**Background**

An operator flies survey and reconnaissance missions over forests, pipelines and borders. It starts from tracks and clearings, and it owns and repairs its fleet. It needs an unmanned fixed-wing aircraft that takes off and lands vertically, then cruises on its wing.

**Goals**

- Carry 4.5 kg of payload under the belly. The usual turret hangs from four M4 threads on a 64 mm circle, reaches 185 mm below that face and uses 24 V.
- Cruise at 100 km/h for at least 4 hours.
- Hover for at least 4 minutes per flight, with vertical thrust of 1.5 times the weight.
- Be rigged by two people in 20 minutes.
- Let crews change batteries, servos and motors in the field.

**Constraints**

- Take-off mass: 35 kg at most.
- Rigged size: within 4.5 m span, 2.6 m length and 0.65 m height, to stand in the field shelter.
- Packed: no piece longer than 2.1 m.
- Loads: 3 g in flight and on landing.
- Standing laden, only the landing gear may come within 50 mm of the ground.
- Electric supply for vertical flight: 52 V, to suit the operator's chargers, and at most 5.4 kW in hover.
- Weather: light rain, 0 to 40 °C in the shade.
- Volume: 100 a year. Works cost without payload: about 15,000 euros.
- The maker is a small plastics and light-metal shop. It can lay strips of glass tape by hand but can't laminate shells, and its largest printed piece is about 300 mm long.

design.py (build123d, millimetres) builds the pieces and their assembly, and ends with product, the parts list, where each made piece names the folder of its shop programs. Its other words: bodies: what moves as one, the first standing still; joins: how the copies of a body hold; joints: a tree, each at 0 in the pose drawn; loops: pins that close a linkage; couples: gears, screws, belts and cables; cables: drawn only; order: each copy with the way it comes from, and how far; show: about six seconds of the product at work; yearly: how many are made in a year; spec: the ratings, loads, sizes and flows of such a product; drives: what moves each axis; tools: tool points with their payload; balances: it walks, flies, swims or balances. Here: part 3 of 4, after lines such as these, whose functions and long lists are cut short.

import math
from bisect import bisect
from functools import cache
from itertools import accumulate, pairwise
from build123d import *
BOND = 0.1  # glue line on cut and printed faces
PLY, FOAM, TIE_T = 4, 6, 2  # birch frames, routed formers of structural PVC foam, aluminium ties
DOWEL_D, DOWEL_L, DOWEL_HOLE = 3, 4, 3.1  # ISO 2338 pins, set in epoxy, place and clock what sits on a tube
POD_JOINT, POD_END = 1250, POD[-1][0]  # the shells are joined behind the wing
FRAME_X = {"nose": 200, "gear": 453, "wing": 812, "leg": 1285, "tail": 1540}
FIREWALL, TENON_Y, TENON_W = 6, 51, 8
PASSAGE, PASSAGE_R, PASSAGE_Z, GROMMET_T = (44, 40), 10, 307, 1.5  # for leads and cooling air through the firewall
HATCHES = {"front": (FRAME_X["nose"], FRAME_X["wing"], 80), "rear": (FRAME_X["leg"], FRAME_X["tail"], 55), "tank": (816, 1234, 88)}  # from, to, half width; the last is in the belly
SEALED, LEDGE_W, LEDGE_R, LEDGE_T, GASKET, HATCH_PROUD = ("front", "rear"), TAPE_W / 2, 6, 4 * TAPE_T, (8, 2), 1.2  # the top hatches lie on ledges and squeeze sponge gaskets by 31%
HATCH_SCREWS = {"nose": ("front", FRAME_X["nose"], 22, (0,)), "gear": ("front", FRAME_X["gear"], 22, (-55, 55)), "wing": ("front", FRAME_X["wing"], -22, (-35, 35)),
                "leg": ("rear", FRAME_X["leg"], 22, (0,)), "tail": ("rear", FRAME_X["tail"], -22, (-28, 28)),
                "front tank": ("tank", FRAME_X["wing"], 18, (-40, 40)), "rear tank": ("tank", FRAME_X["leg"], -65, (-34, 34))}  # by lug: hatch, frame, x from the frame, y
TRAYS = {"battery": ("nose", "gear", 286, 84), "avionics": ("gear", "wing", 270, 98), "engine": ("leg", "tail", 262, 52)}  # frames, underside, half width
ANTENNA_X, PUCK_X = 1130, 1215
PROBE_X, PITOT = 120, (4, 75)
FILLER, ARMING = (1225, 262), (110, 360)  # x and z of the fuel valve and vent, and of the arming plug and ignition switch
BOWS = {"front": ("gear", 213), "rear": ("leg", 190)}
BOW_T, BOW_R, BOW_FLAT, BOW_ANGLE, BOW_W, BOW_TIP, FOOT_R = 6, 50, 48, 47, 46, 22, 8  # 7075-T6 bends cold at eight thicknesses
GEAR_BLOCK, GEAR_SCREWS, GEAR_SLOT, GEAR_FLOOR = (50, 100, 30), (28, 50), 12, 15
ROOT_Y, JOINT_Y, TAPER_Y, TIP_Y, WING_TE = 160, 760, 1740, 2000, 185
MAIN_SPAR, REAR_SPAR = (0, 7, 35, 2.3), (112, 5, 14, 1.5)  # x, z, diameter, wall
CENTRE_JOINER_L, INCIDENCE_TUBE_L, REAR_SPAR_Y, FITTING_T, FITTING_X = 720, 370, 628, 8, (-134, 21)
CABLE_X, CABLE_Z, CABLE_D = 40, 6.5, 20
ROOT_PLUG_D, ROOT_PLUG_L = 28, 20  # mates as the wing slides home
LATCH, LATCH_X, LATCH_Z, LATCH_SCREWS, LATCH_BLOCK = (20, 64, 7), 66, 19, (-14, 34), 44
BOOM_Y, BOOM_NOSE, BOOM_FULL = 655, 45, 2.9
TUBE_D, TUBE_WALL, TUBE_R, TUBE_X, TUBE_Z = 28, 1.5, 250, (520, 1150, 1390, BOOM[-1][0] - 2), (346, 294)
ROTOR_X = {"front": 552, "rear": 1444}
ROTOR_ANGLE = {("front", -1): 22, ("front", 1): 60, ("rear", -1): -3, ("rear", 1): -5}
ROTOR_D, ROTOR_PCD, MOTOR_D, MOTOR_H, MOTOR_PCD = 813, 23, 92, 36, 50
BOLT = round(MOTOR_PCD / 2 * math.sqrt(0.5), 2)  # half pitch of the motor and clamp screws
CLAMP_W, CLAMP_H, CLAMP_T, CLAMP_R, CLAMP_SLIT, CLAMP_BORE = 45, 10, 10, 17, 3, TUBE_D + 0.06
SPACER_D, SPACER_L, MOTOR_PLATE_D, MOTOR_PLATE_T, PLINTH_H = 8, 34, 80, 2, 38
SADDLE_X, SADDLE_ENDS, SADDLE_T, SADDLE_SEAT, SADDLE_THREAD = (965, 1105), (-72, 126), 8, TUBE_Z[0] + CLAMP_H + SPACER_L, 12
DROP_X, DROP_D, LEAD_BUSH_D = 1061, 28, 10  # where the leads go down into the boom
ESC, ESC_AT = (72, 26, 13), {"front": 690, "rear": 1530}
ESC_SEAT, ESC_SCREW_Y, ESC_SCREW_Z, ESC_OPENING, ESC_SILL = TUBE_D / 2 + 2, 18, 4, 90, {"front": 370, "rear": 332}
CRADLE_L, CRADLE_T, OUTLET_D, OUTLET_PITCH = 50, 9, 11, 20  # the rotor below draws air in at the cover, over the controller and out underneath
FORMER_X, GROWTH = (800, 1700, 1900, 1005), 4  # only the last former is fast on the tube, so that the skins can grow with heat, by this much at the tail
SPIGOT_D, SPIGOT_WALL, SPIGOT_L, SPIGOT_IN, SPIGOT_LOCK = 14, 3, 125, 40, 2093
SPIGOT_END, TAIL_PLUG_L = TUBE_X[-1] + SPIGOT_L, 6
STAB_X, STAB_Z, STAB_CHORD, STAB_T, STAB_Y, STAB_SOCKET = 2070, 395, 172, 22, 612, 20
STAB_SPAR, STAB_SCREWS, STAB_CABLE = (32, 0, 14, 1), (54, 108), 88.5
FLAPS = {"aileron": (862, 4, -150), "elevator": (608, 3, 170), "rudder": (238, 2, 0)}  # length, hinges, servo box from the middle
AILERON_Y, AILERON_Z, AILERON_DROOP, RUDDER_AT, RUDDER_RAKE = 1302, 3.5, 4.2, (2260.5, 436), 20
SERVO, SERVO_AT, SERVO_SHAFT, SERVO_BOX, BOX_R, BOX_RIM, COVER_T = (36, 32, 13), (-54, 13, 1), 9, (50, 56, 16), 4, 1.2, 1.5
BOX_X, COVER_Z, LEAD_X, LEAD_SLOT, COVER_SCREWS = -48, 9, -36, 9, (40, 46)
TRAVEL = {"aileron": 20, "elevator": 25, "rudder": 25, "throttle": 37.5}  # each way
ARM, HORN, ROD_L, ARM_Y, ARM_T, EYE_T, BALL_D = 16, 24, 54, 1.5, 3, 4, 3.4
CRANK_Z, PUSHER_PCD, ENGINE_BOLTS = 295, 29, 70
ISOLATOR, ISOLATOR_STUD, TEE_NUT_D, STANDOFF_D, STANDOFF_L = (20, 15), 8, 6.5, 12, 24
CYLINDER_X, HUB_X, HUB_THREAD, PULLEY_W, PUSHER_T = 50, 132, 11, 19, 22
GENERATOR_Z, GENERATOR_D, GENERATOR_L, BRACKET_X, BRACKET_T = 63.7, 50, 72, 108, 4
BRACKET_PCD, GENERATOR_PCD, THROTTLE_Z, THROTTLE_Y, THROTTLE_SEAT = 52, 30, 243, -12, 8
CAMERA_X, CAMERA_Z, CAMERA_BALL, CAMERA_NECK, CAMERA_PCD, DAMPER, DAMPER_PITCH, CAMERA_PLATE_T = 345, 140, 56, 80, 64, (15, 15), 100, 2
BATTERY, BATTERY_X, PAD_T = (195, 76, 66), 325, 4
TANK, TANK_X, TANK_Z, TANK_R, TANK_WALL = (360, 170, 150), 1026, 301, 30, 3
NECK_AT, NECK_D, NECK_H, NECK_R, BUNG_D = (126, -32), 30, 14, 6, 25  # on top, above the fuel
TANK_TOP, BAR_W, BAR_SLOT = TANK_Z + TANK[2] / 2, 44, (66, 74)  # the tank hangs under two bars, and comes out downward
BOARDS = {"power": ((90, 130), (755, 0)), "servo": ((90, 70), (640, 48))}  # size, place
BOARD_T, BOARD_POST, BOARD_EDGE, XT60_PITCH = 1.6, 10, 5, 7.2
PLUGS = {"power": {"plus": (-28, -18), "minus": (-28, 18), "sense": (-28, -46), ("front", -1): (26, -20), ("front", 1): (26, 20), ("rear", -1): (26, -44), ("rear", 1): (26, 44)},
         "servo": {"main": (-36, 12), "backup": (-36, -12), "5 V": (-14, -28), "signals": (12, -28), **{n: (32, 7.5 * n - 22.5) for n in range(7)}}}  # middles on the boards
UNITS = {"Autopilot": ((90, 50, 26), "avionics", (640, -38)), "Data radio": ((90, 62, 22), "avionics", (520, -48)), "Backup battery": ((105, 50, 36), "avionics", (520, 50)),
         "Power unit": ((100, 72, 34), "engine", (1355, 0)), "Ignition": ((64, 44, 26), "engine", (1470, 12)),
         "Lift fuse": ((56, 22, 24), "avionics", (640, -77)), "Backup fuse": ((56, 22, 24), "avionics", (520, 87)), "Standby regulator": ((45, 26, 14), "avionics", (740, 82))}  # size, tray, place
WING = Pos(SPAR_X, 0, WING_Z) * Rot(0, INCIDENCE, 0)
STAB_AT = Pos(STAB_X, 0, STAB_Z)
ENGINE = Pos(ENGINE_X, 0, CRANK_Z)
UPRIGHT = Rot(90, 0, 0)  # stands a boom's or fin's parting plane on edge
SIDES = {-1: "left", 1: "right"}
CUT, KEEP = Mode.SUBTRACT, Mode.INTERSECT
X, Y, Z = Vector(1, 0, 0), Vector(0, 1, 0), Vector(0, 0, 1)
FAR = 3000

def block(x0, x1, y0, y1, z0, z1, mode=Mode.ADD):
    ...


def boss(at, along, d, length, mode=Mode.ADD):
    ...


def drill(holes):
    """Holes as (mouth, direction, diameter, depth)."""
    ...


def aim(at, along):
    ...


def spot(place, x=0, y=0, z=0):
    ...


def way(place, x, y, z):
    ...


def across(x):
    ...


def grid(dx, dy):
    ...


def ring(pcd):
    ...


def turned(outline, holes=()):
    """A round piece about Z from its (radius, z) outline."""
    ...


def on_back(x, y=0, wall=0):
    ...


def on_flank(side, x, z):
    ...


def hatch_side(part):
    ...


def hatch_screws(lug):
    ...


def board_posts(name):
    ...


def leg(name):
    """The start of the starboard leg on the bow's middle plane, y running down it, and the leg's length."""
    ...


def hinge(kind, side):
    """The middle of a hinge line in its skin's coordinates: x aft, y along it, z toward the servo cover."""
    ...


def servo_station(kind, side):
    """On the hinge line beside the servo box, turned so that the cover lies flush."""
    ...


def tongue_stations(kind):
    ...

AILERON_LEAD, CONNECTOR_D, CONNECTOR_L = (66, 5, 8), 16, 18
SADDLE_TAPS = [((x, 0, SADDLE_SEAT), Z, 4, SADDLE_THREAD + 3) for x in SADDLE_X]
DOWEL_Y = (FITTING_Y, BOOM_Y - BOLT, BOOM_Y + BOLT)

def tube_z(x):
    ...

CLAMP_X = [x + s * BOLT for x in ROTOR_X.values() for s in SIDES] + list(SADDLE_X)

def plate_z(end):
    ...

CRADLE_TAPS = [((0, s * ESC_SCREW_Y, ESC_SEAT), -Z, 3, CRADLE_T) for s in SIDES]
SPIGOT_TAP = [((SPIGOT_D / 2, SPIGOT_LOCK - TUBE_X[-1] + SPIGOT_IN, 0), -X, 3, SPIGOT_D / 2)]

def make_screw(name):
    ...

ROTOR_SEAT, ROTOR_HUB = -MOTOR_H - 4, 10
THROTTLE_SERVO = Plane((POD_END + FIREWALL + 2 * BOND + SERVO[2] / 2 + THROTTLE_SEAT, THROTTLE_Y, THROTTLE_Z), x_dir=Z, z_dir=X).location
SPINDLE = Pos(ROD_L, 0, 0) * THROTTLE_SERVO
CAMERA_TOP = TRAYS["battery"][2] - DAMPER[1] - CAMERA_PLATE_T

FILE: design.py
def make_stud(head, high, stem, crown=0.8):
    """A panel fitting: a domed head on the skin and a stem through it."""
    return turned([(0, -10), (stem / 2 - BOND, -10), (stem / 2 - BOND, 0), (head / 2, 0), (head / 2, high * 0.45), (head / 2 * (1 + crown) / 2, high * 0.8), (head / 2 * crown * 0.7, high), (0, high)])


def make_probe():
    with BuildPart() as probe:
        add(make_stud(12, 12, 8))
        boss((0, 0, 6), way(on_back(PROBE_X).inverse(), -1, 0, 0), *PITOT)
    return probe.part


def make_grommet():
    with BuildPart() as grommet:
        for x, grow, thick in ((-GROMMET_T, GROMMET_T, GROMMET_T), (0, 0, FIREWALL), (FIREWALL, GROMMET_T, GROMMET_T)):
            with BuildSketch(across(x)):
                RectangleRounded(*(v + 2 * grow for v in PASSAGE), PASSAGE_R + grow)
                RectangleRounded(*(v - 2 * GROMMET_T for v in PASSAGE), PASSAGE_R - GROMMET_T, mode=CUT)
            extrude(amount=thick)
    return grommet.part


def make_fuel_fitting():  # a nipple at each end; its flange lies on the firewall's aft face
    return turned([(0, -18), (2, -18), (2, -12), (3, -12), (3, 0), (6, 0), (6, 2), (2, 2), (2, 8), (0, 8)])


def make_lead_bush():
    r = (LEAD_BUSH_D - BOND) / 2
    return turned([(4, -3), (r, -3), (r, 0), (r + 1.5, 0), (r + 1.5, 1.5), (4, 1.5)])


CATCH = (16, 22, 3.4)  # the keeper's bar, which the lever hooks: from, to, top


def latch_plate(side):
    """The half of the latch's plate on the stub (-1) or on the wing (1)."""
    with BuildPart() as plate:
        with BuildSketch(), Locations((0, sum(LATCH_SCREWS) / 2)):
            RectangleRounded(*LATCH[:2], 3)
        extrude(amount=1.5)
        block(-FAR, FAR, side * BOND, side * FAR, -FAR, FAR, KEEP)
        drill([((0, LATCH_SCREWS[side > 0], 0), Z, 3.2, 1.5)])
    return plate.part


def make_latch():  # its lever drawn shut
    (wide, _, high), (y0, y1, top) = LATCH, CATCH
    plate = latch_plate(-1)
    with BuildPart() as latch:
        add(plate)
        with BuildSketch(Plane.YZ):
            Polygon((-9, 1), (-1, 1), (-1, 1.6), (y0 - 1, 1.6), (y0 - 1, top + BOND), (y1, top + BOND), (y1, 1.6), (29, 1.6), (29, high - 3), (4, high), (-6, high), align=None)
        extrude(amount=wide / 2 - 2, both=True)
    return latch.part


def make_latch_keeper():
    plate = latch_plate(1)
    with BuildPart() as keeper:
        add(plate)
        block(2 - LATCH[0] / 2, LATCH[0] / 2 - 2, *CATCH[:2], 1, CATCH[2])
    return keeper.part


def make_foot():
    with BuildPart() as foot:
        with BuildSketch(Plane.YZ):
            Circle(FOOT_R)
            Polygon((0, FOOT_R), (-18, 5), (-18, -5), (0, -FOOT_R), align=None)
        extrude(amount=BOW_TIP / 2 + 3, both=True)
        block(-BOW_TIP / 2, BOW_TIP / 2, -20, 0, -BOW_T / 2, BOW_T / 2, CUT)
    return foot.part


# ---------------------------------------------------------------- places
HANDS = list(SIDES)
CONTROLS = [(kind, side) for kind in FLAPS for side in HANDS]
ROTORS = [(end, side) for end in ROTOR_X for side in HANDS]
BOOMS = [Pos(0, side * BOOM_Y, 0) for side in HANDS]
LYING = [place * UPRIGHT for place in BOOMS]
OVER = Rot(180, 0, 0)
ALONG_X = Rot(0, 90, 0)
ALONG_Y = Rot(-90, 0, 0)


def carrier(kind, side):
    return {"aileron": WING, "elevator": STAB_AT, "rudder": LYING[side > 0]}[kind]


def linkage(kind, side):
    """Where the servo, its arm, the rod, the horn and the surface stand with the surface at rest."""
    station = carrier(kind, side) * servo_station(kind, side)
    flap = carrier(kind, side) * hinge(kind, side) * Rot(0, -AILERON_DROOP * (kind == "aileron"), 0)
    horn = flap * Pos(0, -side * FLAPS[kind][2], 0)
    servo = station * Pos(*SERVO_AT)
    pin = spot(servo.inverse() * horn, 0, 0, HORN)
    reach = math.hypot(pin.X, pin.Z)
    swing = math.atan2(pin.X, pin.Z) - math.acos((ARM**2 + reach**2 - ROD_L**2) / (2 * ARM * reach))
    x, z = ARM * math.sin(swing), ARM * math.cos(swing)
    rod = servo * Pos(x, ARM_Y + ARM_T + BOND, z) * Rot(0, -math.degrees(math.atan2(pin.Z - z, pin.X - x)), 0)
    return {"station": station, "flap": flap, "horn": horn, "servo": servo, "arm": servo * Rot(0, math.degrees(swing), 0), "rod": rod}


THROTTLE = {"servo": THROTTLE_SERVO, "arm": THROTTLE_SERVO * Rot(0, -90, 0), "rod": THROTTLE_SERVO * Pos(-ARM, ARM_Y + ARM_T + BOND, 0) * Rot(0, -90, 0)}
LINKS = [linkage(*control) for control in CONTROLS]
ALL_LINKS = LINKS + [THROTTLE]
TONGUES = [(n, carrier(*control) * hinge(*control) * Pos(0, y, 0)) for n, control in enumerate(CONTROLS) for y in tongue_stations(control[0])]
MOTORS = [Pos(ROTOR_X[end], side * BOOM_Y, plate_z(end) - MOTOR_PLATE_T) for end, side in ROTORS]
BELLS = [motor * Rot(0, 0, ROTOR_ANGLE[rotor]) for motor, rotor in zip(MOTORS, ROTORS)]
CLAMPS = [boom * Pos(x, 0, tube_z(x)) for boom in BOOMS for x in CLAMP_X]
CLAMP_BOLTS = [clamp * Pos(0, s * BOLT, 0) * (OVER if k % 6 > 3 else Rot()) for k, clamp in enumerate(CLAMPS) for s in SIDES]
SPAR_PINS = [WING * aim((MAIN_SPAR[0], side * y, MAIN_SPAR[1]), Z * s) * Pos(0, 0, MAIN_SPAR[2] / 2 - MAIN_SPAR[3] + 0.2) for side in HANDS for s in SIDES for y in DOWEL_Y]
COLLAR_PINS = [clamp * Pos(0, 0, TUBE_D / 2 - TUBE_WALL) for clamp in CLAMPS]
ESCS = [Pos(ESC_AT[end], side * BOOM_Y, tube_z(ESC_AT[end])) for end, side in ROTORS]
SPIGOTS = [Plane((TUBE_X[-1], side * BOOM_Y, TUBE_Z[1]), x_dir=Y * side, z_dir=X).location for side in HANDS]
LATCHES = [WING * Pos(LATCH_X, side * ROOT_Y, LATCH_Z) * Rot(0, 0, 90 - 90 * side) for side in HANDS]
STAB_BOLTS = [aim((STAB_X + x, side * BOOM_Y, STAB_Z), Y * side) for side in HANDS for x in STAB_SCREWS]
GEARS = [Pos(FRAME_X[frame], 0, z) for frame, z in BOWS.values()]
GEAR_BOLTS = [gear * Pos(x, y, 0) * OVER for gear in GEARS for x, y in grid(*GEAR_SCREWS)]
FEET = [gear * Rot(0, 0, turn) * leg(name)[0] * Pos(0, leg(name)[1], 0) for gear, name in zip(GEARS, BOWS) for turn in (0, 180)]
HATCH_BOLTS = [(lug, place) for lug in HATCH_SCREWS for place in hatch_screws(lug)]
MOUNTS = [aim((POD_END + BOND, y, CRANK_Z + z), X) for y, z in grid(ENGINE_BOLTS, ENGINE_BOLTS)]
CRANK_AT = ENGINE * Plane(Vector(), x_dir=Y, z_dir=X).location
GENERATOR_AT = Pos(BRACKET_X, 0, GENERATOR_Z) * CRANK_AT
PINION_AT = GENERATOR_AT * Pos(0, 0, HUB_X + PULLEY_W - BRACKET_X) * OVER
CAMERA = Pos(CAMERA_X, 0, CAMERA_Z)
DAMPERS = [Pos(CAMERA_X + x, y, CAMERA_TOP + CAMERA_PLATE_T) for x, y in grid(DAMPER_PITCH, DAMPER_PITCH)]
DECK = {name: z + PLY for name, (_, _, z, _) in TRAYS.items()}
POSTS = [Pos(x, y, DECK["avionics"]) for name in BOARDS for x, y in board_posts(name)]
TANK_AT = Pos(TANK_X, 0, TANK_Z)
BUNG_AT = TANK_AT * Pos(*NECK_AT, TANK[2] / 2 + NECK_H - 1)
BATTERY_TOP = DECK["battery"] + PAD_T + BATTERY[2]
STRAPS = {"battery": [(s * (BATTERY[1] - 2.5), z, 3) for s, z in ((1, TRAYS["battery"][2] + 3), (1, BATTERY_TOP - 3), (-1, BATTERY_TOP - 3), (-1, TRAYS["battery"][2] + 3))],
          "tank": [(s * y, z, r) for s in (1, -1) for y, z, r in [(TANK[1] / 2 - TANK_R, TANK_TOP - TANK[2] + TANK_R, TANK_R), (TANK[1] / 2 - TANK_R, TANK_TOP - TANK_R, TANK_R), (BAR_SLOT[0] - 0.3, TANK_TOP + PLY - 0.5, 0.5)][::s]]}


def both_wings(y, thick):
    """Places for a flat piece that is built in the right wing."""
    return [WING * Pos(0, -2 * y - thick, 0), WING]


def outboard(spar, y):
    return [WING * Pos(spar[0], side * y, spar[1]) * Rot(0, 0, 90 - 90 * side) for side in HANDS]


def outward(spar, y):
    return [WING * Plane((spar[0], side * y, spar[1]), x_dir=Z, z_dir=Y * side).location for side in HANDS]


def unit_at(name):
    _, tray, (x, y) = UNITS[name]
    return Pos(x, y, DECK[tray])


def put(places, piece):
    return [place * piece for place in places]


# Every screw and nut in metal is set with medium thread locker.
SCREWS = {"Hatch screw": "ISO7380 M4x12", "Leg screw": "ISO4762 M5x14", "Clamp screw": "ISO4762 M4x65", "Rotor screw": "ISO4762 M4x20", "Cover screw": "TAPPING 2.2x9.5", "Arm screw": "ISO4762 M2x8", "Horn screw": "ISO4762 M2x10",
          "Latch screw": "TAPPING 2.9x9.5", "Lock screw": "ISO7380 M4x20", "Spigot screw": "ISO7380 M3x6", "Engine screw": "ISO4762 M5x14", "Bracket screw": "ISO4762 M4x12",
          "Generator screw": "ISO4762 M3x10", "Pusher screw": "ISO4762 M5x65", "Damper screw": "ISO7380 M4x8", "Camera screw": "ISO7380 M4x8", "Plate screw": "ISO7380 M4x6",
          "Controller cover screw": "ISO7380 M3x12", "Board screw": "ISO7380 M3x6", "Post screw": "ISO7380 M3x8"}


def screws(name, places):
    return put(places, make_screw(SCREWS[name]))


# ---------------------------------------------------------------- pieces, joins, joints and order
WHITE, PAINTED, BLACK, ALLOY = "#f0efe6 plastic", "#f0efe6 paint", "black plastic", "aluminium"
PITCH = {2: 0.4, 3: 0.5, 4: 0.7, 5: 0.8}
PIECES, BODIES, JOINS, JOINTS, LOOPS, DRIVES = {}, {"frame": []}, [], [], [], []
HAND = [SIDES[side].title() for side in HANDS]


def made(material, finish, *names, **more):
    PIECES.update({name: {"folder": name.lower().replace(" ", "_"), "material": material, "finish": finish, **more} for name in names})


def bought(name, sold_as, grams, finish, material="aluminium", **more):
    PIECES[name] = {"bought": sold_as, "grams": grams, "finish": finish, "material": material, **more}


def tapped(d, mouths, along, depth, male=False):
    return [{"male": male, "d": d, "pitch": PITCH[d], "from": Vector(at), "to": Vector(at) + along * depth} for at in mouths]


def lettered(name, rows):
    return [f"{name} {letter}" for letter, _ in zip("ABCDEFGH", rows)]


def nth(name, first, count=1):
    return [f"{name}-{first + k}" for k in range(count)]


def each(names, n):
    return [f"{name}-{n}" for name in names]


def join(how, one, *others):
    JOINS.extend([one, other, how] for other in others)


def step(copies, along=None, travel=60):
    return {"put": [copies] if isinstance(copies, str) else copies, **({"from": along, "travel": travel} if along else {})}


def in_place(how, *copies):
    return {"put": list(copies), "in_place": how}


def one_by_one(copies, along, travel=60):
    return [step(copy, along, travel) for copy in copies]


def group(name, steps, along, travel):
    return [{"group": name, "steps": steps}, step("@" + name, along, travel)]


def turning(name, copies, place, axis, on="frame", **more):
    BODIES[name] = copies
    JOINTS.append({"name": name, "type": "hinge", "on": on, "moves": name, "at": place.position, "axis": way(place, *axis), **more})


def drive(joint, by, rated, peak, speed):
    DRIVES.append({"joint": joint, "by": by, "rated": rated, "peak": peak, "speed": speed, "brake": False})


FRAMES, TRAY_NAMES, LUGS = ([f"{name.capitalize()} {kind}" for name in names] for names, kind in ((FRAME_X, "frame"), (TRAYS, "tray"), (HATCH_SCREWS, "hatch lug")))
SHELLS = [f"{part} {half} shell" for part in ("Front", "Rear") for half in ("back", "belly")]
STUBS = [f"{hand} {part} stub" for hand in HAND for part in ("front", "rear")]
FORMERS, BOOM_TAPES = lettered("Boom former", FORMER_X), lettered("Boom tape", range(6))
made("ASA", PAINTED, *SHELLS[1::2], "Tank hatch")  # in fuel-proof two-pack paint, inside and out
made("ASA", WHITE, *SHELLS[::2], "Front hatch", "Rear hatch", "Port boom skin", "Starboard boom skin", "Stabiliser upper skin", "Stabiliser lower skin",
     *[f"{hand} {panel} {half} skin" for hand in HAND for panel in ("inner", "outer") for half in ("upper", "lower")], *[f"{hand} fin {face} skin" for hand in HAND for face in ("inner", "outer")])
made("plywood", "plywood", *FRAMES, *TRAY_NAMES, "Longeron", "Root plate", "Front keel", "Rear keel", "Tank bar")
made("plywood", PAINTED, "Firewall", "Root rib", "Inner joint rib", "Outer joint rib", *[f"{kind.title()} hinge spar" for kind in FLAPS])
made("foam", "light grey foam", *FORMERS, "Battery pad")
made("PA12", WHITE, *LUGS, *STUBS, "Gear block", "Latch block", "Saddle fairing", "Front plinth", "Rear plinth", "Tail cone", "Fin block", *[f"{hand} stabiliser fitting" for hand in HAND], "Hinge tongue", "Horn",
     "Front controller cover", "Rear controller cover")
made("PA12", BLACK, "Servo box", "Throttle cradle")
made("ABS", BLACK, "Servo cover")
made("ABS", WHITE, *[kind.title() for kind in FLAPS])
made("HDPE", "white plastic", "Fuel tank")
made("aluminium 7075-T6", "#cfd3cf paint", "Front leg bow", "Rear leg bow")
made("aluminium 7075-T6", ALLOY, "Main spar", "Rear spar", "Centre joiner", "Incidence tube", "Joiner", "Outer spar", "Tip spar", "Stabiliser spar", "Incidence pin", "Boom spigot", *[f"{kind.title()} hinge wire" for kind in FLAPS])
made("aluminium 6061-T6", ALLOY, "Boom tube", "Saddle rib", "Root fitting", "Controller cradle", "Joiner rib", "Spar tie", "Tube collar", "Spacer", "Joiner plug", "Spigot bush", "Camera plate", "Standoff", "Pusher washer")
made("aluminium 6061-T6", "black anodised aluminium", "Motor plate", "Rotor washer", "Generator bracket", "Crank pulley", "Generator pulley")
made("FR4", "green", "Power board", "Servo board")
PIECES.update({name: {"bought": size} for name, size in {**SCREWS, "Horn nut": "ISO4032 M2", "Insert": "INSERT M4x8", "Leg insert": "INSERT M5x10", "Set screw": "ISO4026 M4x6", "Dowel": f"ISO2338 {DOWEL_D}x{DOWEL_L}"}.items()})
MOTOR_UNIT, SERVO_UNIT = "brushless outrunner motor 92 x 36, 100 rpm/V, 52 V 3 kW, on two ball bearings", "digital wing servo 36 x 32 x 13, 8 V, 1.6 N m, steel gears, with 16 mm arm"
ENGINE_UNIT, GENERATOR_UNIT = "two-cylinder two-stroke petrol motor 60 cc 4.5 kW with carburettor and silencers", "brushless starter-generator motor 50 x 72, 170 rpm/V, 500 W, 80 A for 3 s, with Hall sensors"
ROD_UNIT, LATCH_UNIT = "ball-link pushrod M2, 54 between centres", "flush draw latch 20 x 64 with keeper"
CAMERA_UNIT = "two-axis gimbal camera, daylight and thermal, direct-drive motors and slip ring, 24 V 15 W"
bought("Motor stator", MOTOR_UNIT, 380, "black anodised aluminium", threads=tapped(4, ring(MOTOR_PCD), -Z, 10))
bought("Motor bell", MOTOR_UNIT, 230, "black anodised aluminium", threads=tapped(4, [(*p, ROTOR_SEAT) for p in ring(ROTOR_PCD)], Z, 8))
bought("Clockwise rotor", "carbon propeller 32 x 11 inch, clockwise", 115, "#26262a plastic", "carbon fibre")
bought("Anticlockwise rotor", "carbon propeller 32 x 11 inch, anticlockwise", 115, "#26262a plastic", "carbon fibre")
bought("Speed controller", "potted brushless speed controller 14S 60 A, 80 A peak, with bullet plugs", 75, "black anodised aluminium")
bought("Servo", SERVO_UNIT, 36, "dark grey paint")
bought("Servo arm", SERVO_UNIT, 4, ALLOY, threads=tapped(2, [(0, ARM_Y + ARM_T, ARM)], -Y, ARM_T))
bought("Pushrod", ROD_UNIT, 3, "steel", "stainless steel")
bought("Link ball", ROD_UNIT, 0.2, "brass", "brass")
bought("Engine", ENGINE_UNIT, 1150, ALLOY, threads=tapped(4, [(BRACKET_X, *p) for p in ring(BRACKET_PCD)], -X, 9))
bought("Crankshaft", ENGINE_UNIT, 400, "steel", "steel", threads=tapped(5, [(*p, HUB_X) for p in ring(PUSHER_PCD)], -Z, HUB_THREAD))
bought("Throttle spindle", ENGINE_UNIT, 6, "brass", "brass", threads=tapped(2, [(0, ARM_Y + ARM_T, ARM)], -Y, ARM_T))
bought("Silencer", ENGINE_UNIT, 90, ALLOY)
bought("Plug cap", ENGINE_UNIT, 25, "blackened steel", "steel")
bought("Generator", GENERATOR_UNIT, 450, "#d8222a paint", threads=tapped(3, ring(GENERATOR_PCD), -Z, 8))
bought("Generator shaft", GENERATOR_UNIT, 35, "steel", "steel")
bought("Belt", "toothed belt HTD 250-5M-15", 14, "black rubber", "rubber")  # drawn without its teeth
bought("Pusher", "beech pusher propeller 18 x 16 inch, reverse pitch", 95, "#dcb25a paint", "beech")
bought("Isolator", "rubber bobbin mount 20 x 15, two M5 studs", 14, "black rubber", "rubber", threads=tapped(5, [(0, 0)], -Z, ISOLATOR_STUD, True) + tapped(5, [(0, 0, ISOLATOR[1])], Z, ISOLATOR_STUD, True))
bought("Tee nut", "pronged tee nut M5 x 5.5", 2.5, "zinc steel", "steel", threads=tapped(5, [(0, 0, FIREWALL - 0.5)], -Z, FIREWALL + 0.5))
bought("Camera damper", "rubber bobbin mount 15 x 15, M4 sockets", 7, "black rubber", "rubber", threads=tapped(4, [(0, 0)], Z, 6) + tapped(4, [(0, 0, DAMPER[1])], -Z, 6))
bought("Camera base", CAMERA_UNIT, 280, "dark grey paint", threads=tapped(4, [(*p, CAMERA_TOP - CAMERA_Z) for p in ring(CAMERA_PCD)], -Z, 9))
bought("Camera yoke", CAMERA_UNIT, 270, "dark grey paint")
bought("Camera ball", CAMERA_UNIT, 550, "dark grey paint")
bought("Lift battery", "lithium polymer battery 7S 25.9 V 12 Ah 25C with protection, thermistor and 7 mm plugs", 2000, "#2a4f8f plastic", "plastic")
bought("Backup battery", "lithium polymer battery 6S 22.2 V 2.2 Ah 45C with balancing protection board and thermistor", 360, "#2a4f8f plastic", "plastic")
bought("Autopilot", "autopilot with two inertial units, barometer, compass and two satellite receivers, two supply inputs, 4.5 to 5.5 V 4 W", 110, "#d9701e paint")
bought("Data radio", "data and video radio with patch antenna, 24 V 12 W", 140, "black anodised aluminium")
bought("Power unit", "power management unit 500 W: 80 A starter drive with blade parking, 6S charger, remote main switch, battery-backed outputs of 24 V, 8 V and 5 V", 330, "black anodised aluminium")
bought("Standby regulator", "cased step-down regulator, 9 to 30 V in, 7.8 V 15 A out, with enable input", 40, "black anodised aluminium")
bought("Ignition", "twin electronic ignition 8 V 6 W, with tacho output", 130, ALLOY)
bought("Main satellite antenna", "satellite antenna 56 mm with compass, stud mount", 45, WHITE, "plastic")
bought("Second satellite antenna", "satellite antenna 50 mm, stud mount", 35, BLACK, "plastic")
bought("Air data probe", "pitot probe with pressure sensor, 5 V", 20, ALLOY)
bought("Lift fuse", "MIDI bolt-down fuse 200 A 70 V in a covered holder", 45, BLACK, "plastic")
bought("Backup fuse", "MIDI bolt-down fuse 60 A 32 V in a covered holder", 45, BLACK, "plastic")
bought("Arming plug", "anti-spark arming plug and socket 60 V 200 A", 45, "#d8222a plastic", "plastic")
bought("Ignition switch", "sealed ignition stop switch, two poles, off - systems - run, 30 V 5 A", 15, "#d8222a plastic", "plastic")
bought("Fuel valve", "fuel filler valve for 3 mm hose", 10, ALLOY)
bought("Fuel vent", "flush fuel vent for 3 mm hose", 3, ALLOY)
bought("Fuel fitting", "brass bulkhead fitting M6 with nut and two nipples for 3 mm hose", 6, "brass", "brass")
bought("Tank bung", "expanding NBR tank bung 25 mm with felt clunk, float vent valve and three barbed nipples", 15, "black rubber", "rubber NBR")
bought("Wing latch", LATCH_UNIT, 15, "#6e665e paint", "stainless steel")
bought("Latch keeper", LATCH_UNIT, 7, "#6e665e paint", "stainless steel")
bought("Root socket", "keyed blind-mate panel socket 28 mm, floating contacts, 4 poles of 60 V 60 A and 13 of 5 A", 25, BLACK, "plastic")
bought("Root plug", "keyed blind-mate panel plug 28 mm, 4 poles of 60 V 60 A and 13 of 5 A", 25, BLACK, "plastic")
bought("Wing socket", "keyed round panel socket 16 mm, 3 poles, 8 V 5 A", 6, BLACK, "plastic")
bought("Wing plug", "keyed round panel plug 16 mm, 3 poles, 8 V 5 A", 6, BLACK, "plastic")
bought("Tail socket", "keyed round socket 8 mm, 6 poles, 8 V 3 A", 1, BLACK, "plastic")
bought("Tail plug", "keyed round plug 8 mm with 14 mm flange, 6 poles, 8 V 3 A", 2, BLACK, "plastic")
bought("Grommet", "open rubber grommet for a 44 x 40 cut-out in a 6 mm panel", 4, "black rubber", "rubber")
bought("Lead bush", "rubber cable bush, 8 bore, for a 10 mm hole", 0.3, "black rubber", "rubber")
bought("Foot", "rubber end cap for flat bar 22 x 6", 8, "#8d948f rubber", "rubber")
bought("Hatch washer", "EPDM washer 14 x 4.3 x 2", 0.4, "black rubber", "rubber EPDM")
for part, grams, laid in zip(SEALED, (5, 2), (56, 24)):
    bought(f"{part.title()} hatch ledge", f"woven glass tape 20 x 0.2 in epoxy, four plies round the {part} hatch", laid, "#dfe6d8 fabric", "fabric")
    bought(f"{part.title()} hatch gasket", f"self-adhesive EPDM sponge strip 8 x 2, a length for the {part} hatch", grams, "black foam", "foam")
for name, grams in {"Fin core": 36, "Stabiliser core": 68, **{f"{hand} {panel} core": grams for hand in HAND for panel, grams in (("inner", 150), ("outer", 143))}}.items():
    bought(name, f"two-part polyurethane pouring resin that rises to a rigid foam of 32 kg/m3, a charge for the {name.lower()}", grams, "#e8dca0 plastic", "rigid polyurethane resin")
for name, grams in {"Waist tape": 42, "Back tape": 5, "Belly tape": 5, "Stabiliser tape": 8, **dict(zip(BOOM_TAPES, (2, 2, 6, 3, 3, 3))), **{f"{hand} {panel} tape": grams for hand in HAND for panel, grams in (("inner", 5), ("outer", 7))}}.items():
    bought(name, f"woven glass tape 20 x 0.2 in epoxy, a length for the {name.lower()}", grams, "#dfe6d8 fabric", "fabric")
bought("Tank strap", "hook-and-loop cinch strap 20 x 650", 10, "black fabric", "fabric")
bought("Battery strap", "hook-and-loop cinch strap 20 x 500", 8, "black fabric", "fabric")
bought("Board post", "hexagon spacer M3 x 10, tapped through", 1.5, "brass", "brass", threads=tapped(3, [(0, 0)], Z, BOARD_POST))
for name, threads in {"Saddle rib": tapped(4, [hole[0] for hole in SADDLE_TAPS], Z, SADDLE_THREAD), "Standoff": tapped(5, [(0, 0)], Z, STANDOFF_L),
                      "Controller cradle": tapped(3, [hole[0] for hole in CRADLE_TAPS], -Z, CRADLE_T),
                      "Boom spigot": tapped(3, [SPIGOT_TAP[0][0]], -X, SPIGOT_WALL)}.items():
    PIECES[name]["threads"] = threads
UP, AFT = way(WING, 0, 0, 1), way(WING, 1, 0, 0)

def control(n):
    """Joins, joints and drive of a control surface; gives the steps that fit it."""
    (kind, side), link, k = CONTROLS[n], LINKS[n], n + 1
    name, copy = f"{SIDES[side]} {kind}", 1 + (side > 0)
    flap, wire, spar = f"{kind.title()}-{copy}", f"{kind.title()} hinge wire-{copy}", f"{kind.title()} hinge spar-{1 if kind == 'elevator' else copy}"
    tongues = [f"Hinge tongue-{j + 1}" for j, (m, _) in enumerate(TONGUES) if m == n]
    box, cover, servo, arm, rod, horn, pin, bolt, nut = each(["Servo box", "Servo cover", "Servo", "Servo arm", "Pushrod", "Horn", "Arm screw", "Horn screw", "Horn nut"], k)
    balls = nth("Link ball", 2 * n + 1, 2)
    join("glue", flap, wire, horn)
    join("glue", spar, *tongues)
    join("glue", box, servo)  # on double-sided tape, which peels off
    join("glue", box, {"aileron": f"{HAND[side > 0]} outer lower skin-1", "elevator": "Stabiliser lower skin-1", "rudder": f"{HAND[side > 0]} fin inner skin-1"}[kind])
    turning(name, [flap, wire, horn, bolt, nut, balls[1]], link["flap"], Y, range=[-TRAVEL[kind], TRAVEL[kind]])
    turning(f"{name} servo", [arm, pin, balls[0]], link["arm"], Y)
    turning(f"{name} rod", [rod], link["rod"], Y, on=f"{name} servo")
    LOOPS.append({"between": [f"{name} rod", name], "at": spot(link["rod"], ROD_L), "axis": way(link["rod"], *Y)})
    drive(name, [servo, arm], 1.2, 2.4, 260)
    out, along, aft = way(link["station"], *Z), way(link["station"], *Y), way(carrier(kind, side) * hinge(kind, side), *X)
    surface = [step(flap), step(tongues, -aft, 30), step(wire, along, FLAPS[kind][0] + 10), step(horn, out, 30)]
    return [step(box, out, 30), step([servo, arm], out, 30), step(cover, out, 30), step(nth("Cover screw", 4 * n + 1, 4), out, 20), *group(name, surface, aft, 70),
            step([rod, *balls], along, 12), step([pin, bolt], along, 14), step(nut, -along, 6)]


def pod():
    frames, trays, lugs = each(FRAMES, 1), each(TRAY_NAMES, 1), each(LUGS, 1)
    front_back, front_belly, rear_back, rear_belly = each(SHELLS, 1)
    keels, plates, bars = nth("Front keel", 1, 2) + nth("Rear keel", 1, 2), nth("Root plate", 1, 2), nth("Tank bar", 1, 2)
    tubes, ledges = ["Centre joiner-1", "Incidence tube-1"], [f"{part.title()} hatch ledge-1" for part in SEALED]
    bays = [[step(tray, X, 20)] for tray in trays]
    bays.insert(2, group("tank bay", [step(plates[0]), step(bars, Y, 20), step(plates[1], Y, 20)], X, 20))
    steps = [step(frames[0]), *[s for bay, frame in zip(bays, frames[1:]) for s in (*bay, step(frame, X, 20))]]
    for tray, (first, last, *_) in zip(trays, TRAYS.values()):
        join("glue", tray, f"{first.title()} frame-1", f"{last.title()} frame-1")
    for n, side in enumerate(HANDS, 1):
        join("glue", f"Longeron-{n}", *frames, "Firewall-1")
        join("glue", f"Root plate-{n}", *frames[2:4], *bars, *tubes)
        join("glue", f"Gear block-{n}", frames[2 * n - 1], (front_belly, rear_belly)[n - 1])
        for keel in keels[2 * n - 2:2 * n]:
            join("glue", keel, f"Gear block-{n}", trays[n], *frames[2 * n - 1:2 * n + 1])
        join("press", f"Gear block-{n}", *nth("Leg insert", 4 * n - 3, 4))
        join("glue", f"{('Front', 'Rear')[n - 1]} leg bow-1", *nth("Foot", 2 * n - 1, 2))
        join("glue", f"{HAND[n - 1]} front stub-1", front_back, f"Root socket-{n}")
        join("glue", f"{HAND[n - 1]} rear stub-1", front_back, f"{HAND[n - 1]} front stub-1")
        # The straps are cinched through their buckles, not knotted
        join("tie", f"Tank strap-{n}", "Fuel tank-1", f"Tank bar-{n}")
        join("tie", f"Battery strap-{n}", *nth("Lift battery", 1, 2), "Battery tray-1")
        steps.append(step(f"Longeron-{n}", Y * side, 80))
    for k, (lug, place) in enumerate(HATCH_BOLTS, 1):
        join("press", f"{lug.capitalize()} hatch lug-1", f"Insert-{k}")
        join("glue", f"{lug.capitalize()} hatch lug-1", f"Hatch washer-{k}")
    for lug, base in zip(lugs, [*frames, "Wing frame-1", "Gear block-2"]):
        join("glue", lug, base)
    for part, ledge, shell in zip(SEALED, ledges, (front_back, rear_back)):
        join("glue", ledge, shell, f"{part.title()} hatch gasket-1")
    for name, (_, tray, _) in UNITS.items():
        join("glue", f"{name}-1", f"{tray.title()} tray-1")  # on foam-backed hook-and-loop tape, so it lifts off
    for frame, x in zip(frames, FRAME_X.values()):
        join("glue", frame, *((front_back, front_belly) if x < POD_JOINT else (rear_back, rear_belly)))
    join("glue", "Waist tape-1", *each(SHELLS, 1))
    join("glue", "Back tape-1", front_back, rear_back)
    join("glue", "Belly tape-1", front_belly, rear_belly)
    join("glue", front_back, front_belly, rear_back)
    join("glue", rear_belly, front_belly, rear_back, "Firewall-1")
    join("glue", "Firewall-1", rear_back, "Throttle cradle-1")
    join("press", "Firewall-1", *nth("Tee nut", 1, 4))
    join("glue", "Throttle cradle-1", "Servo-7")  # on double-sided tape, which peels off
    join("glue", "Battery pad-1", "Battery tray-1")
    join("press", "Tank bung-1", "Fuel tank-1")  # its own screw swells it in the neck
    # The panel fittings sit on sealant and are held by their own nuts, which are not drawn
    join("glue", front_back, "Main satellite antenna-1", "Second satellite antenna-1", "Air data probe-1", "Arming plug-1", "Ignition switch-1")
    join("glue", front_belly, "Fuel valve-1", "Fuel vent-1")
    join("glue", "Firewall-1", "Fuel fitting-1")
    fittings = {"Main satellite antenna-1": on_back(ANTENNA_X), "Second satellite antenna-1": on_back(PUCK_X), "Air data probe-1": on_back(PROBE_X),
                "Arming plug-1": on_flank(-1, *ARMING), "Ignition switch-1": on_flank(1, *ARMING), "Fuel valve-1": on_flank(-1, *FILLER), "Fuel vent-1": on_flank(1, *FILLER)}
    firewall = [step("Firewall-1"), step(nth("Tee nut", 1, 4), -X, 20), step("Grommet-1", X, 20), step("Fuel fitting-1", X, 40), step("Throttle cradle-1", X, 20), step(["Servo-7", "Servo arm-7"], -Y, 30)]
    steps += [step(keels, -Z), step(nth("Gear block", 1, 2), -Z), step(nth("Board post", 1, 8), Z), step(nth("Post screw", 1, 8), -Z, 20), step(nth("Camera damper", 1, 4), -Z), step(nth("Damper screw", 1, 4), Z, 20),
              step("Camera plate-1", -Z), step(nth("Plate screw", 1, 4), -Z, 20), step(each(UNITS, 1), Z, 260), step(["Power board-1", "Servo board-1"], Z, 260), step(nth("Board screw", 1, 8), Z, 20),
              *[step(lug, X * math.copysign(1, row[2]), 20) for lug, row in zip(lugs, HATCH_SCREWS.values())], *[step(f"Insert-{k}", way(place, *Z), 20) for k, (_, place) in enumerate(HATCH_BOLTS, 1)],
              *one_by_one([front_belly, rear_belly], -Z, 200), in_place("wound", "Waist tape-1"), in_place("wound", "Back tape-1", "Belly tape-1"),  # laid wet along the seams
              *[s for part, shell, ledge in zip(SEALED, (front_back, rear_back), ledges) for s in group(f"{part} back", [step(shell), in_place("wound", ledge)], Z, 250)],
              *[step(copy, way(place, *Z), 30) for copy, place in fittings.items()],
              *group("firewall", firewall, X, 40), step(nth("Leg insert", 1, 8), -Z, 20), step(["Front leg bow-1", "Rear leg bow-1"], -Z), step(nth("Leg screw", 1, 8), -Z, 20),
              *[step(f"Foot-{k}", way(place, *Y), 30) for k, place in enumerate(FEET, 1)],
              *group("tank", [step("Fuel tank-1"), step("Tank bung-1", Z, 30)], -Z, 220), in_place("threaded", *nth("Tank strap", 1, 2)),
              step("Battery pad-1", Z, 260), step(["Camera base-1", "Camera yoke-1", "Camera ball-1"], -Z, 100), step(nth("Camera screw", 1, 4), Z, 260),
              *[{"put": [f"Lift battery-{n}"], "path": [Z * 40, X * 14, Z * 28, Y * -side * 8, Z * 200]} for n, side in enumerate(HANDS, 1)], in_place("threaded", *nth("Battery strap", 1, 2)),
              *[step(stub, Y * HANDS[k // 2]) for k, stub in enumerate(each(STUBS, 1))], *[step(f"Root socket-{n}", Y * side, 30) for n, side in enumerate(HANDS, 1)], step(tubes, Y, CENTRE_JOINER_L)]
    turning("camera pan", ["Camera yoke-1"], CAMERA, Z)
    turning("camera tilt", ["Camera ball-1"], CAMERA, Y, on="camera pan", range=[-100, 20])
    drive("camera pan", ["Camera base-1", "Camera yoke-1"], 0.15, 0.3, 120)
    drive("camera tilt", ["Camera yoke-1", "Camera ball-1"], 0.15, 0.3, 120)
    return steps


def engine():
    turning("pusher", ["Crankshaft-1", "Crank pulley-1", "Pusher-1", "Pusher washer-1", *nth("Pusher screw", 1, 4)], CRANK_AT, Z)
    turning("generator", ["Generator shaft-1", "Generator pulley-1", "Set screw-1"], GENERATOR_AT, Z)
    turning("throttle", ["Throttle spindle-1", "Arm screw-8", "Link ball-14"], SPINDLE, Y, range=[-TRAVEL["throttle"], TRAVEL["throttle"]])
    turning("throttle servo", ["Servo arm-7", "Arm screw-7", "Link ball-13"], THROTTLE_SERVO, Y)
    turning("throttle rod", ["Pushrod-7"], THROTTLE["rod"], Y, on="throttle servo")
    LOOPS.append({"between": ["throttle rod", "throttle"], "at": spot(THROTTLE["rod"], ROD_L), "axis": Y})
    drive("pusher", ["Engine-1", "Crankshaft-1"], 5, 6, 7500 * 6)
    drive("throttle", ["Servo-7", "Servo arm-7"], 0.8, 1.6, 400)
    return [step(nth("Isolator", 1, 4), X, 20), step(nth("Standoff", 1, 4), X, 20), step(["Engine-1", "Crankshaft-1", "Throttle spindle-1", *nth("Silencer", 1, 2), *nth("Plug cap", 1, 2)], X), step(nth("Engine screw", 1, 4), X, 20),
            step(["Pushrod-7", *nth("Link ball", 13, 2)], -Y, 12), step(nth("Arm screw", 7, 2), -Y, 12),
            *group("generator", [step("Generator bracket-1"), step(["Generator-1", "Generator shaft-1"], -X), step(nth("Generator screw", 1, 4), X, 20), step("Generator pulley-1", X, 40), step("Set screw-1", Y, 20)], X, 160),
            step(nth("Bracket screw", 1, 4), X, 20), step("Crank pulley-1", X),
            in_place("wound", "Belt-1"),  # slipped over the pulleys with the generator slack
            *one_by_one(["Pusher-1", "Pusher washer-1"], X, 40), step(nth("Pusher screw", 1, 4), X, 70)]


def inner_wing(n, side):
    upper, lower, core, tape = (f"{HAND[n - 1]} inner {part}-1" for part in ("upper skin", "lower skin", "core", "tape"))
    spar, rear, fitting, root, joint, latch_block = each(["Main spar", "Rear spar", "Root fitting", "Root rib", "Inner joint rib", "Latch block"], n)
    saddles, dowels = nth("Saddle rib", 2 * n - 1, 2)[::side], nth("Dowel", 6 * n - 5, 6)
    join("glue", upper, lower, root, joint, core, tape)
    join("glue", lower, root, joint, core, tape)
    join("glue", spar, fitting, *saddles, joint, core)
    join("glue", rear, *saddles, joint)
    for dowel, carried in zip(dowels, [fitting, *saddles] * 2):
        join("glue", dowel, carried, spar)
    join("glue", root, fitting, latch_block, f"Root plug-{n}")
    join("glue", joint, f"Wing socket-{n}")
    frame = [step(spar), step(saddles, Y * side, 140), step(fitting, Y * -side, 30), step(dowels[:3], -UP, 10), step(dowels[3:], UP, 10), step(rear, Y * side, 140), step(root, Y * -side)]
    steps = [*frame, step(f"Root plug-{n}", Y * -side, 30), step(latch_block, UP), step(lower, -UP), in_place("wound", tape), step(upper, UP), in_place("poured", core), step(joint, Y * side), step(f"Wing socket-{n}", Y * side, 30)]
    return [*group(f"{SIDES[side]} inner wing", steps, Y * side, 220), step([f"Wing latch-{n}", f"Latch keeper-{n}"], UP, 20), step(nth("Latch screw", 2 * n - 1, 2), UP, 20)]


def outer_wing(n, side):
    upper, lower, core, tape = (f"{HAND[n - 1]} outer {part}-1" for part in ("upper skin", "lower skin", "core", "tape"))
    joint, tie, joiner, plug, spar, pin, hinge_spar = each(["Outer joint rib", "Joiner rib", "Joiner", "Joiner plug", "Outer spar", "Incidence pin", "Aileron hinge spar"], n)
    tip_spar, links = f"Tip spar-{n}", nth("Spar tie", 2 * n - 1, 2)
    join("glue", upper, lower, joint, hinge_spar, core, tape)
    join("glue", lower, joint, hinge_spar, core, tape)
    join("glue", joiner, joint, tie, plug)
    join("glue", spar, joint, tie, *links)
    join("glue", tip_spar, *links)
    join("glue", core, joiner, spar, tip_spar, pin, hinge_spar)
    join("glue", joint, pin, f"Wing plug-{n}")
    frame = [step(joint), step([spar, joiner, pin, f"Wing plug-{n}"], Y * -side, 760), step(plug, Y * -side), step([tie, *links], Y * side, 540), step(tip_spar, Y * side, 220)]
    steps = [*frame, step(lower, -UP), in_place("wound", tape), step(upper, UP), in_place("poured", core), step(hinge_spar, AFT, 80), *control(n - 1)]
    return [*group(f"{SIDES[side]} outer wing", steps, Y * side, 300), step(f"Lock screw-{n}", UP, 40)]


def boom(n, side):
    pipe, port, starboard, spigot, cone, fairing, front, rear = each(["Boom tube", "Port boom skin", "Starboard boom skin", "Boom spigot", "Tail cone", "Saddle fairing", "Front plinth", "Rear plinth"], n)
    formers, collars, spacers, bolts = each(FORMERS, n), nth("Tube collar", 6 * n - 5, 6), *(nth(name, 12 * n - 11, 12) for name in ("Spacer", "Clamp screw"))
    tapes, dowels = each(BOOM_TAPES, n), nth("Dowel", len(SPAR_PINS) + 6 * n - 5, 6)
    pair = lambda name: [f"{name}-{n}", f"{name}-{n + 2}"]
    join("glue", f"Spigot bush-{n}", pipe, spigot)
    join("glue", pipe, f"Lead bush-{n}", formers[-1], *pair("Controller cradle"))
    for collar, dowel in zip(collars, dowels):
        join("clamp", collar, pipe)
        join("glue", dowel, collar)
    join("glue", port, starboard, cone, fairing, front, rear, *formers, *tapes)
    join("glue", starboard, cone, fairing, front, rear, *formers, *tapes)
    join("glue", spigot, f"Tail socket-{n}")
    for cradle, controller in zip(pair("Controller cradle"), pair("Speed controller")):
        join("glue", cradle, controller)  # on heat-conducting tape, which peels off
    steps = [step(pipe), step([*collars[4:], formers[3], formers[0], *collars[:2]], -X, 600), step([*collars[2:4], *formers[1:3]], X, 580), step(dowels, Z, 10),
             step([f"Lead bush-{n}", *pair("Controller cradle")], Z), step(f"Spigot bush-{n}", X), step(spigot, X), step(f"Tail socket-{n}", X, 20),
             step(port, -Y), in_place("wound", *tapes), step(starboard, Y), step(cone, X, 140), step([front, rear], -Z), step(fairing, Z), step(spacers[:8], -Z), step(spacers[8:], Z), step(pair("Motor plate"), -Z),
             step(pair("Motor stator") + pair("Motor bell"), -Z), step(bolts[:8], Z, 120), step(pair("Speed controller"), Z),
             step(each(["Front controller cover", "Rear controller cover"], n), Z), step([screw for k in (0, 4) for screw in nth("Controller cover screw", 2 * n - 1 + k, 2)], Z)]
    return [*group(f"{SIDES[side]} boom", steps, -Z, 60), step(bolts[8:], -Z, 120)]


def tail():
    upper, lower, spar, hinge_spar, core, tape = each(["Stabiliser upper skin", "Stabiliser lower skin", "Stabiliser spar", "Elevator hinge spar", "Stabiliser core", "Stabiliser tape"], 1)
    fittings = [f"{hand} stabiliser fitting-1" for hand in HAND]
    for copy in (upper, lower):
        join("glue", copy, hinge_spar, core, tape, *fittings)
    join("glue", spar, core, *fittings)
    join("glue", upper, lower)
    steps = [step(spar), *[step(fitting, Y * side) for fitting, side in zip(fittings, HANDS)], step(lower, -Z), in_place("wound", tape), step(upper, Z), in_place("poured", core), step(hinge_spar, X), *control(2), *control(3)]
    for n, side in enumerate(HANDS, 1):
        inner, outer = (f"{HAND[n - 1]} fin {face} skin-1" for face in ("inner", "outer"))
        (fin_block, rudder_spar, fin_core), inserts = each(["Fin block", "Rudder hinge spar", "Fin core"], n), nth("Insert", len(HATCH_BOLTS) + 2 * n - 1, 2)
        for copy in (inner, outer):
            join("glue", copy, fin_block, rudder_spar, fin_core)
        join("glue", inner, outer)
        join("glue", fin_block, f"Tail plug-{n}", fin_core)
        join("press", fittings[n - 1], *inserts)
        fin = [step(outer), step(fin_block, Y * -side), step(f"Tail plug-{n}", X, 20), step(inner, Y * -side), in_place("poured", fin_core), step(rudder_spar, way(LYING[0] * hinge("rudder", 1), *X), 80), *control(3 + n)]
        steps += [step(inserts, Y * side, 20), *group(f"{SIDES[side]} fin", fin, Y * side, 60), step(nth("Lock screw", 2 * n + 1, 2), Y * side, 40)]
    return [*group("tail", steps, X, 160), *[step(f"Spigot screw-{n}", Y * side, 20) for n, side in enumerate(HANDS, 1)]]


def rotor(k):
    name, blades = "{1} {0} rotor".format(ROTORS[k][0], SIDES[ROTORS[k][1]]), ("Clockwise rotor-1", "Anticlockwise rotor-1", "Anticlockwise rotor-2", "Clockwise rotor-2")[k]
    stator, bell, washer = each(["Motor stator", "Motor bell", "Rotor washer"], k + 1)
    turning(name, [bell, blades, washer, *nth("Rotor screw", 4 * k + 1, 4)], MOTORS[k], Z)
    drive(name, [stator, bell], 3.5, 6, 4000 * 6)  # 93 N at 3000 rpm, 163 N at full torque
    return [*one_by_one([blades, washer], -Z, 30), step(nth("Rotor screw", 4 * k + 1, 4), -Z, 30)]


def hatches():
    normal = lambda name: [step(f"{name}-{k}", way(place, *Z), 20) for k, (_, place) in enumerate(HATCH_BOLTS, 1)]
    return [step([f"{part.title()} hatch gasket-1" for part in SEALED], Z, 120), *normal("Hatch washer"), *[step(f"{part.title()} hatch-1", Z * hatch_side(part), 120) for part in HATCHES], *normal("Hatch screw")]


ORDER = pod() + engine()
for build in (inner_wing, boom, outer_wing):
    ORDER += build(1, -1) + build(2, 1)
ORDER += tail() + [s for k in range(len(ROTORS)) for s in rotor(k)] + hatches()


# ---------------------------------------------------------------- cables
RED, DARK, ORANGE, HOSE = "#b02018 rubber", "black rubber", "#d9701e rubber", "#d8c23c rubber"
CABLES = []


def lead(d, finish, *corners):
    """A cable along straight runs, its corners rounded to four diameters where there is room."""
    points = [Vector(p) for p in corners]
    runs = [b - a for a, b in pairwise(points)]
    wanted = [0, *(4 * d * math.tan(math.radians(u.get_angle(v)) / 2) for u, v in pairwise(runs)), 0]
    room = [min(run.length / (a + b + 0.01), 1) for run, (a, b) in zip(runs, pairwise(wanted))]
    cuts = [0, *(t * min(pair) for t, pair in zip(wanted[1:], pairwise(room))), 0]
    through = []
    for (a, b), run, (t0, t1) in zip(pairwise(points), runs, pairwise(cuts)):
        u = run.normalized()
        ends = [a + u * t0, b - u * t1]
        through += [["frame", p, u] for p in (ends if run.length - t0 - t1 > 1 else [ends[t0 > 0]])]
    CABLES.append({"d": d, "finish": finish, "through": through})


def lane(corners, offset):
    """The corners of a run that keeps its place in a bundle."""
    path = [Vector(p) for p in corners]
    points = [path[0] + offset]
    for a, b, c in zip(path, path[1:], path[2:]):
        u, v = (b - a).normalized(), (c - b).normalized()
        corner = offset - u * (offset.dot(u + v) / u.dot(u + v))
        offset = corner - v * corner.dot(v)
        points.append(b + corner)
    return points + [path[-1] + offset]


def plug(board, name, dx=0):
    (x, y), (u, v) = BOARDS[board][1], PLUGS[board][name]
    return Vector(x + u + dx, y + v, DECK["avionics"] + BOARD_POST + BOARD_T)


def socket(unit, x, y):
    return spot(unit_at(unit), x, y, UNITS[unit][0][2])


def rise(at, z):
    return [at, Vector(at.X, at.Y, z)]


def bridge(d, finish, a, b, z):
    lead(d, finish, *rise(a, z), *rise(b, z)[::-1])


def stem(place, reach, dx=0, dy=0):
    """From the inner end of a panel fitting, straight into the pod."""
    return [spot(place, dx, dy, -10), spot(place, dx, dy, -10 - reach)]


def to_servo(kind, side, coming):
    """The last run into a servo, through the channel of its box."""
    station = LINKS[CONTROLS.index((kind, side))]["station"]
    near = min(SIDES, key=lambda s: (spot(station, LEAD_X, s * 50) - Vector(coming)).length)
    return [spot(station, LEAD_X, near * (SERVO_BOX[1] / 2 + 14), SERVO_AT[2]), spot(station, LEAD_X, SERVO_AT[1] - SERVO[1] * (near < 0), SERVO_AT[2])]


TRUNK_Z, TRUNK_X = 436, FRAME_X["wing"] + 22


def wing_leads(side):
    y, way_at, header = side * BOOM_Y, spot(WING, CABLE_X, 0, CABLE_Z), lambda kind: plug("servo", CONTROLS.index((kind, side)))
    trunk = [(way_at.X, y, way_at.Z), (way_at.X, side * 72, way_at.Z), (way_at.X, side * 30, TRUNK_Z), (TRUNK_X, side * 30, TRUNK_Z)]

    def to_boom(d, finish, start, dx, dz):
        """Lays the pod's lead to the root socket, and gives the wing's run from the root plug."""
        *points, end = lane(trunk, Vector(dx, 0, dz))[::-1]
        lead(d, finish, *rise(start, points[0].Z), *points, (end.X, side * (ROOT_Y - ROOT_PLUG_L), end.Z))
        return [Vector(end.X, side * (ROOT_Y + BOND + ROOT_PLUG_L), end.Z), end + Y * side * dz]

    over = TUBE_Z[0] + CLAMP_R + 4
    for end, aft in (("front", -1), ("rear", 1)):
        face = Vector(ESC_AT[end] - aft * ESC[0] / 2, y, tube_z(ESC_AT[end]) + ESC_SEAT + ESC[2] / 2)
        wires = [(4.5, finish, plug("power", (end, side), s * XT60_PITCH / 2), 4.6, s * 4.6) for s, finish in ((1, RED), (-1, DARK))]
        for d, finish, start, dx, dz in wires + [(2.5, ORANGE, socket("Autopilot", 38, 12 * side + 4 * aft), 7, 0)]:
            run = to_boom(d, finish, start, aft * dx, dz)
            x, at = run[-1].X, run[-1].Y
            slope = [(TUBE_X[1], at, over), (TUBE_X[2], at, face.Z)] if aft > 0 else []
            lead(d, finish, *run, (x, at, over), *slope, (face.X, at, face.Z if aft > 0 else over))
        out, motor = face + X * aft * ESC[0], Vector(ROTOR_X[end], y, plate_z(end) - MOTOR_PLATE_T)
        mid, under = tube_z(motor.X), tube_z(motor.X) - CLAMP_R - 5
        for k, finish in enumerate((RED, DARK, ORANGE)):
            s, late = (1 if k else -1), 7 * (k == 1)
            foot = motor + (X * -8.5 if k == 1 else Y * s * 8.5)
            first = out + Y * s * (9 - late / 2 - late / 7)
            if aft < 0:
                wrap = [first - X * (8 + late), (first.X - 26 - late, y + s * 19.5, mid + 12), (first.X - 46 - late, y + s * 19.5, mid - 12), (first.X - 64 - late, foot.Y, under + 1)]
            else:
                wrap = [first + X * (16 + late), (first.X + 16 + late, y + s * 21, mid), (first.X - 30 + late, y + s * 17, mid - 13 - late / 2), (first.X - 76, foot.Y, under)]
            lead(4.5, finish, first, *wrap, (foot.X, foot.Y, under), foot)
    for kind, dx in (("rudder", 1.6), ("elevator", -1.6)):
        run = to_boom(3, ORANGE, header(kind), dx, 0)
        run += lane([(way_at.X, y, way_at.Z), (way_at.X, y, TUBE_Z[0]), (TUBE_X[1], y, TUBE_Z[0]), (TUBE_X[2], y, TUBE_Z[1]), (SPIGOT_END - TAIL_PLUG_L, y, TUBE_Z[1])], X * dx)[1:]
        lead(3, ORANGE, *run)
        x, z = STAB_X + STAB_CABLE, run[-1].Z
        fin = [(x + 10, y, z)] if kind == "rudder" else [(x, y, z), (x, y, STAB_Z), (x, y - side * 70, STAB_Z)]
        lead(3, ORANGE, (SPIGOT_END + BOND + TAIL_PLUG_L, y, z), *fin, *to_servo(kind, side, fin[-1]))
    at = lambda y: spot(WING, AILERON_LEAD[0], side * y, AILERON_LEAD[1])
    run = to_boom(3, ORANGE, header("aileron"), 0, 7)
    lead(3, ORANGE, *run[:-1], run[-1] + Y * side * 35, at(JOINT_Y - 34), at(JOINT_Y - BOND - CONNECTOR_L))
    last = to_servo("aileron", side, at(JOINT_Y))
    lead(3, ORANGE, at(JOINT_Y + BOND + CONNECTOR_L), at(abs(last[0].Y)), *last)
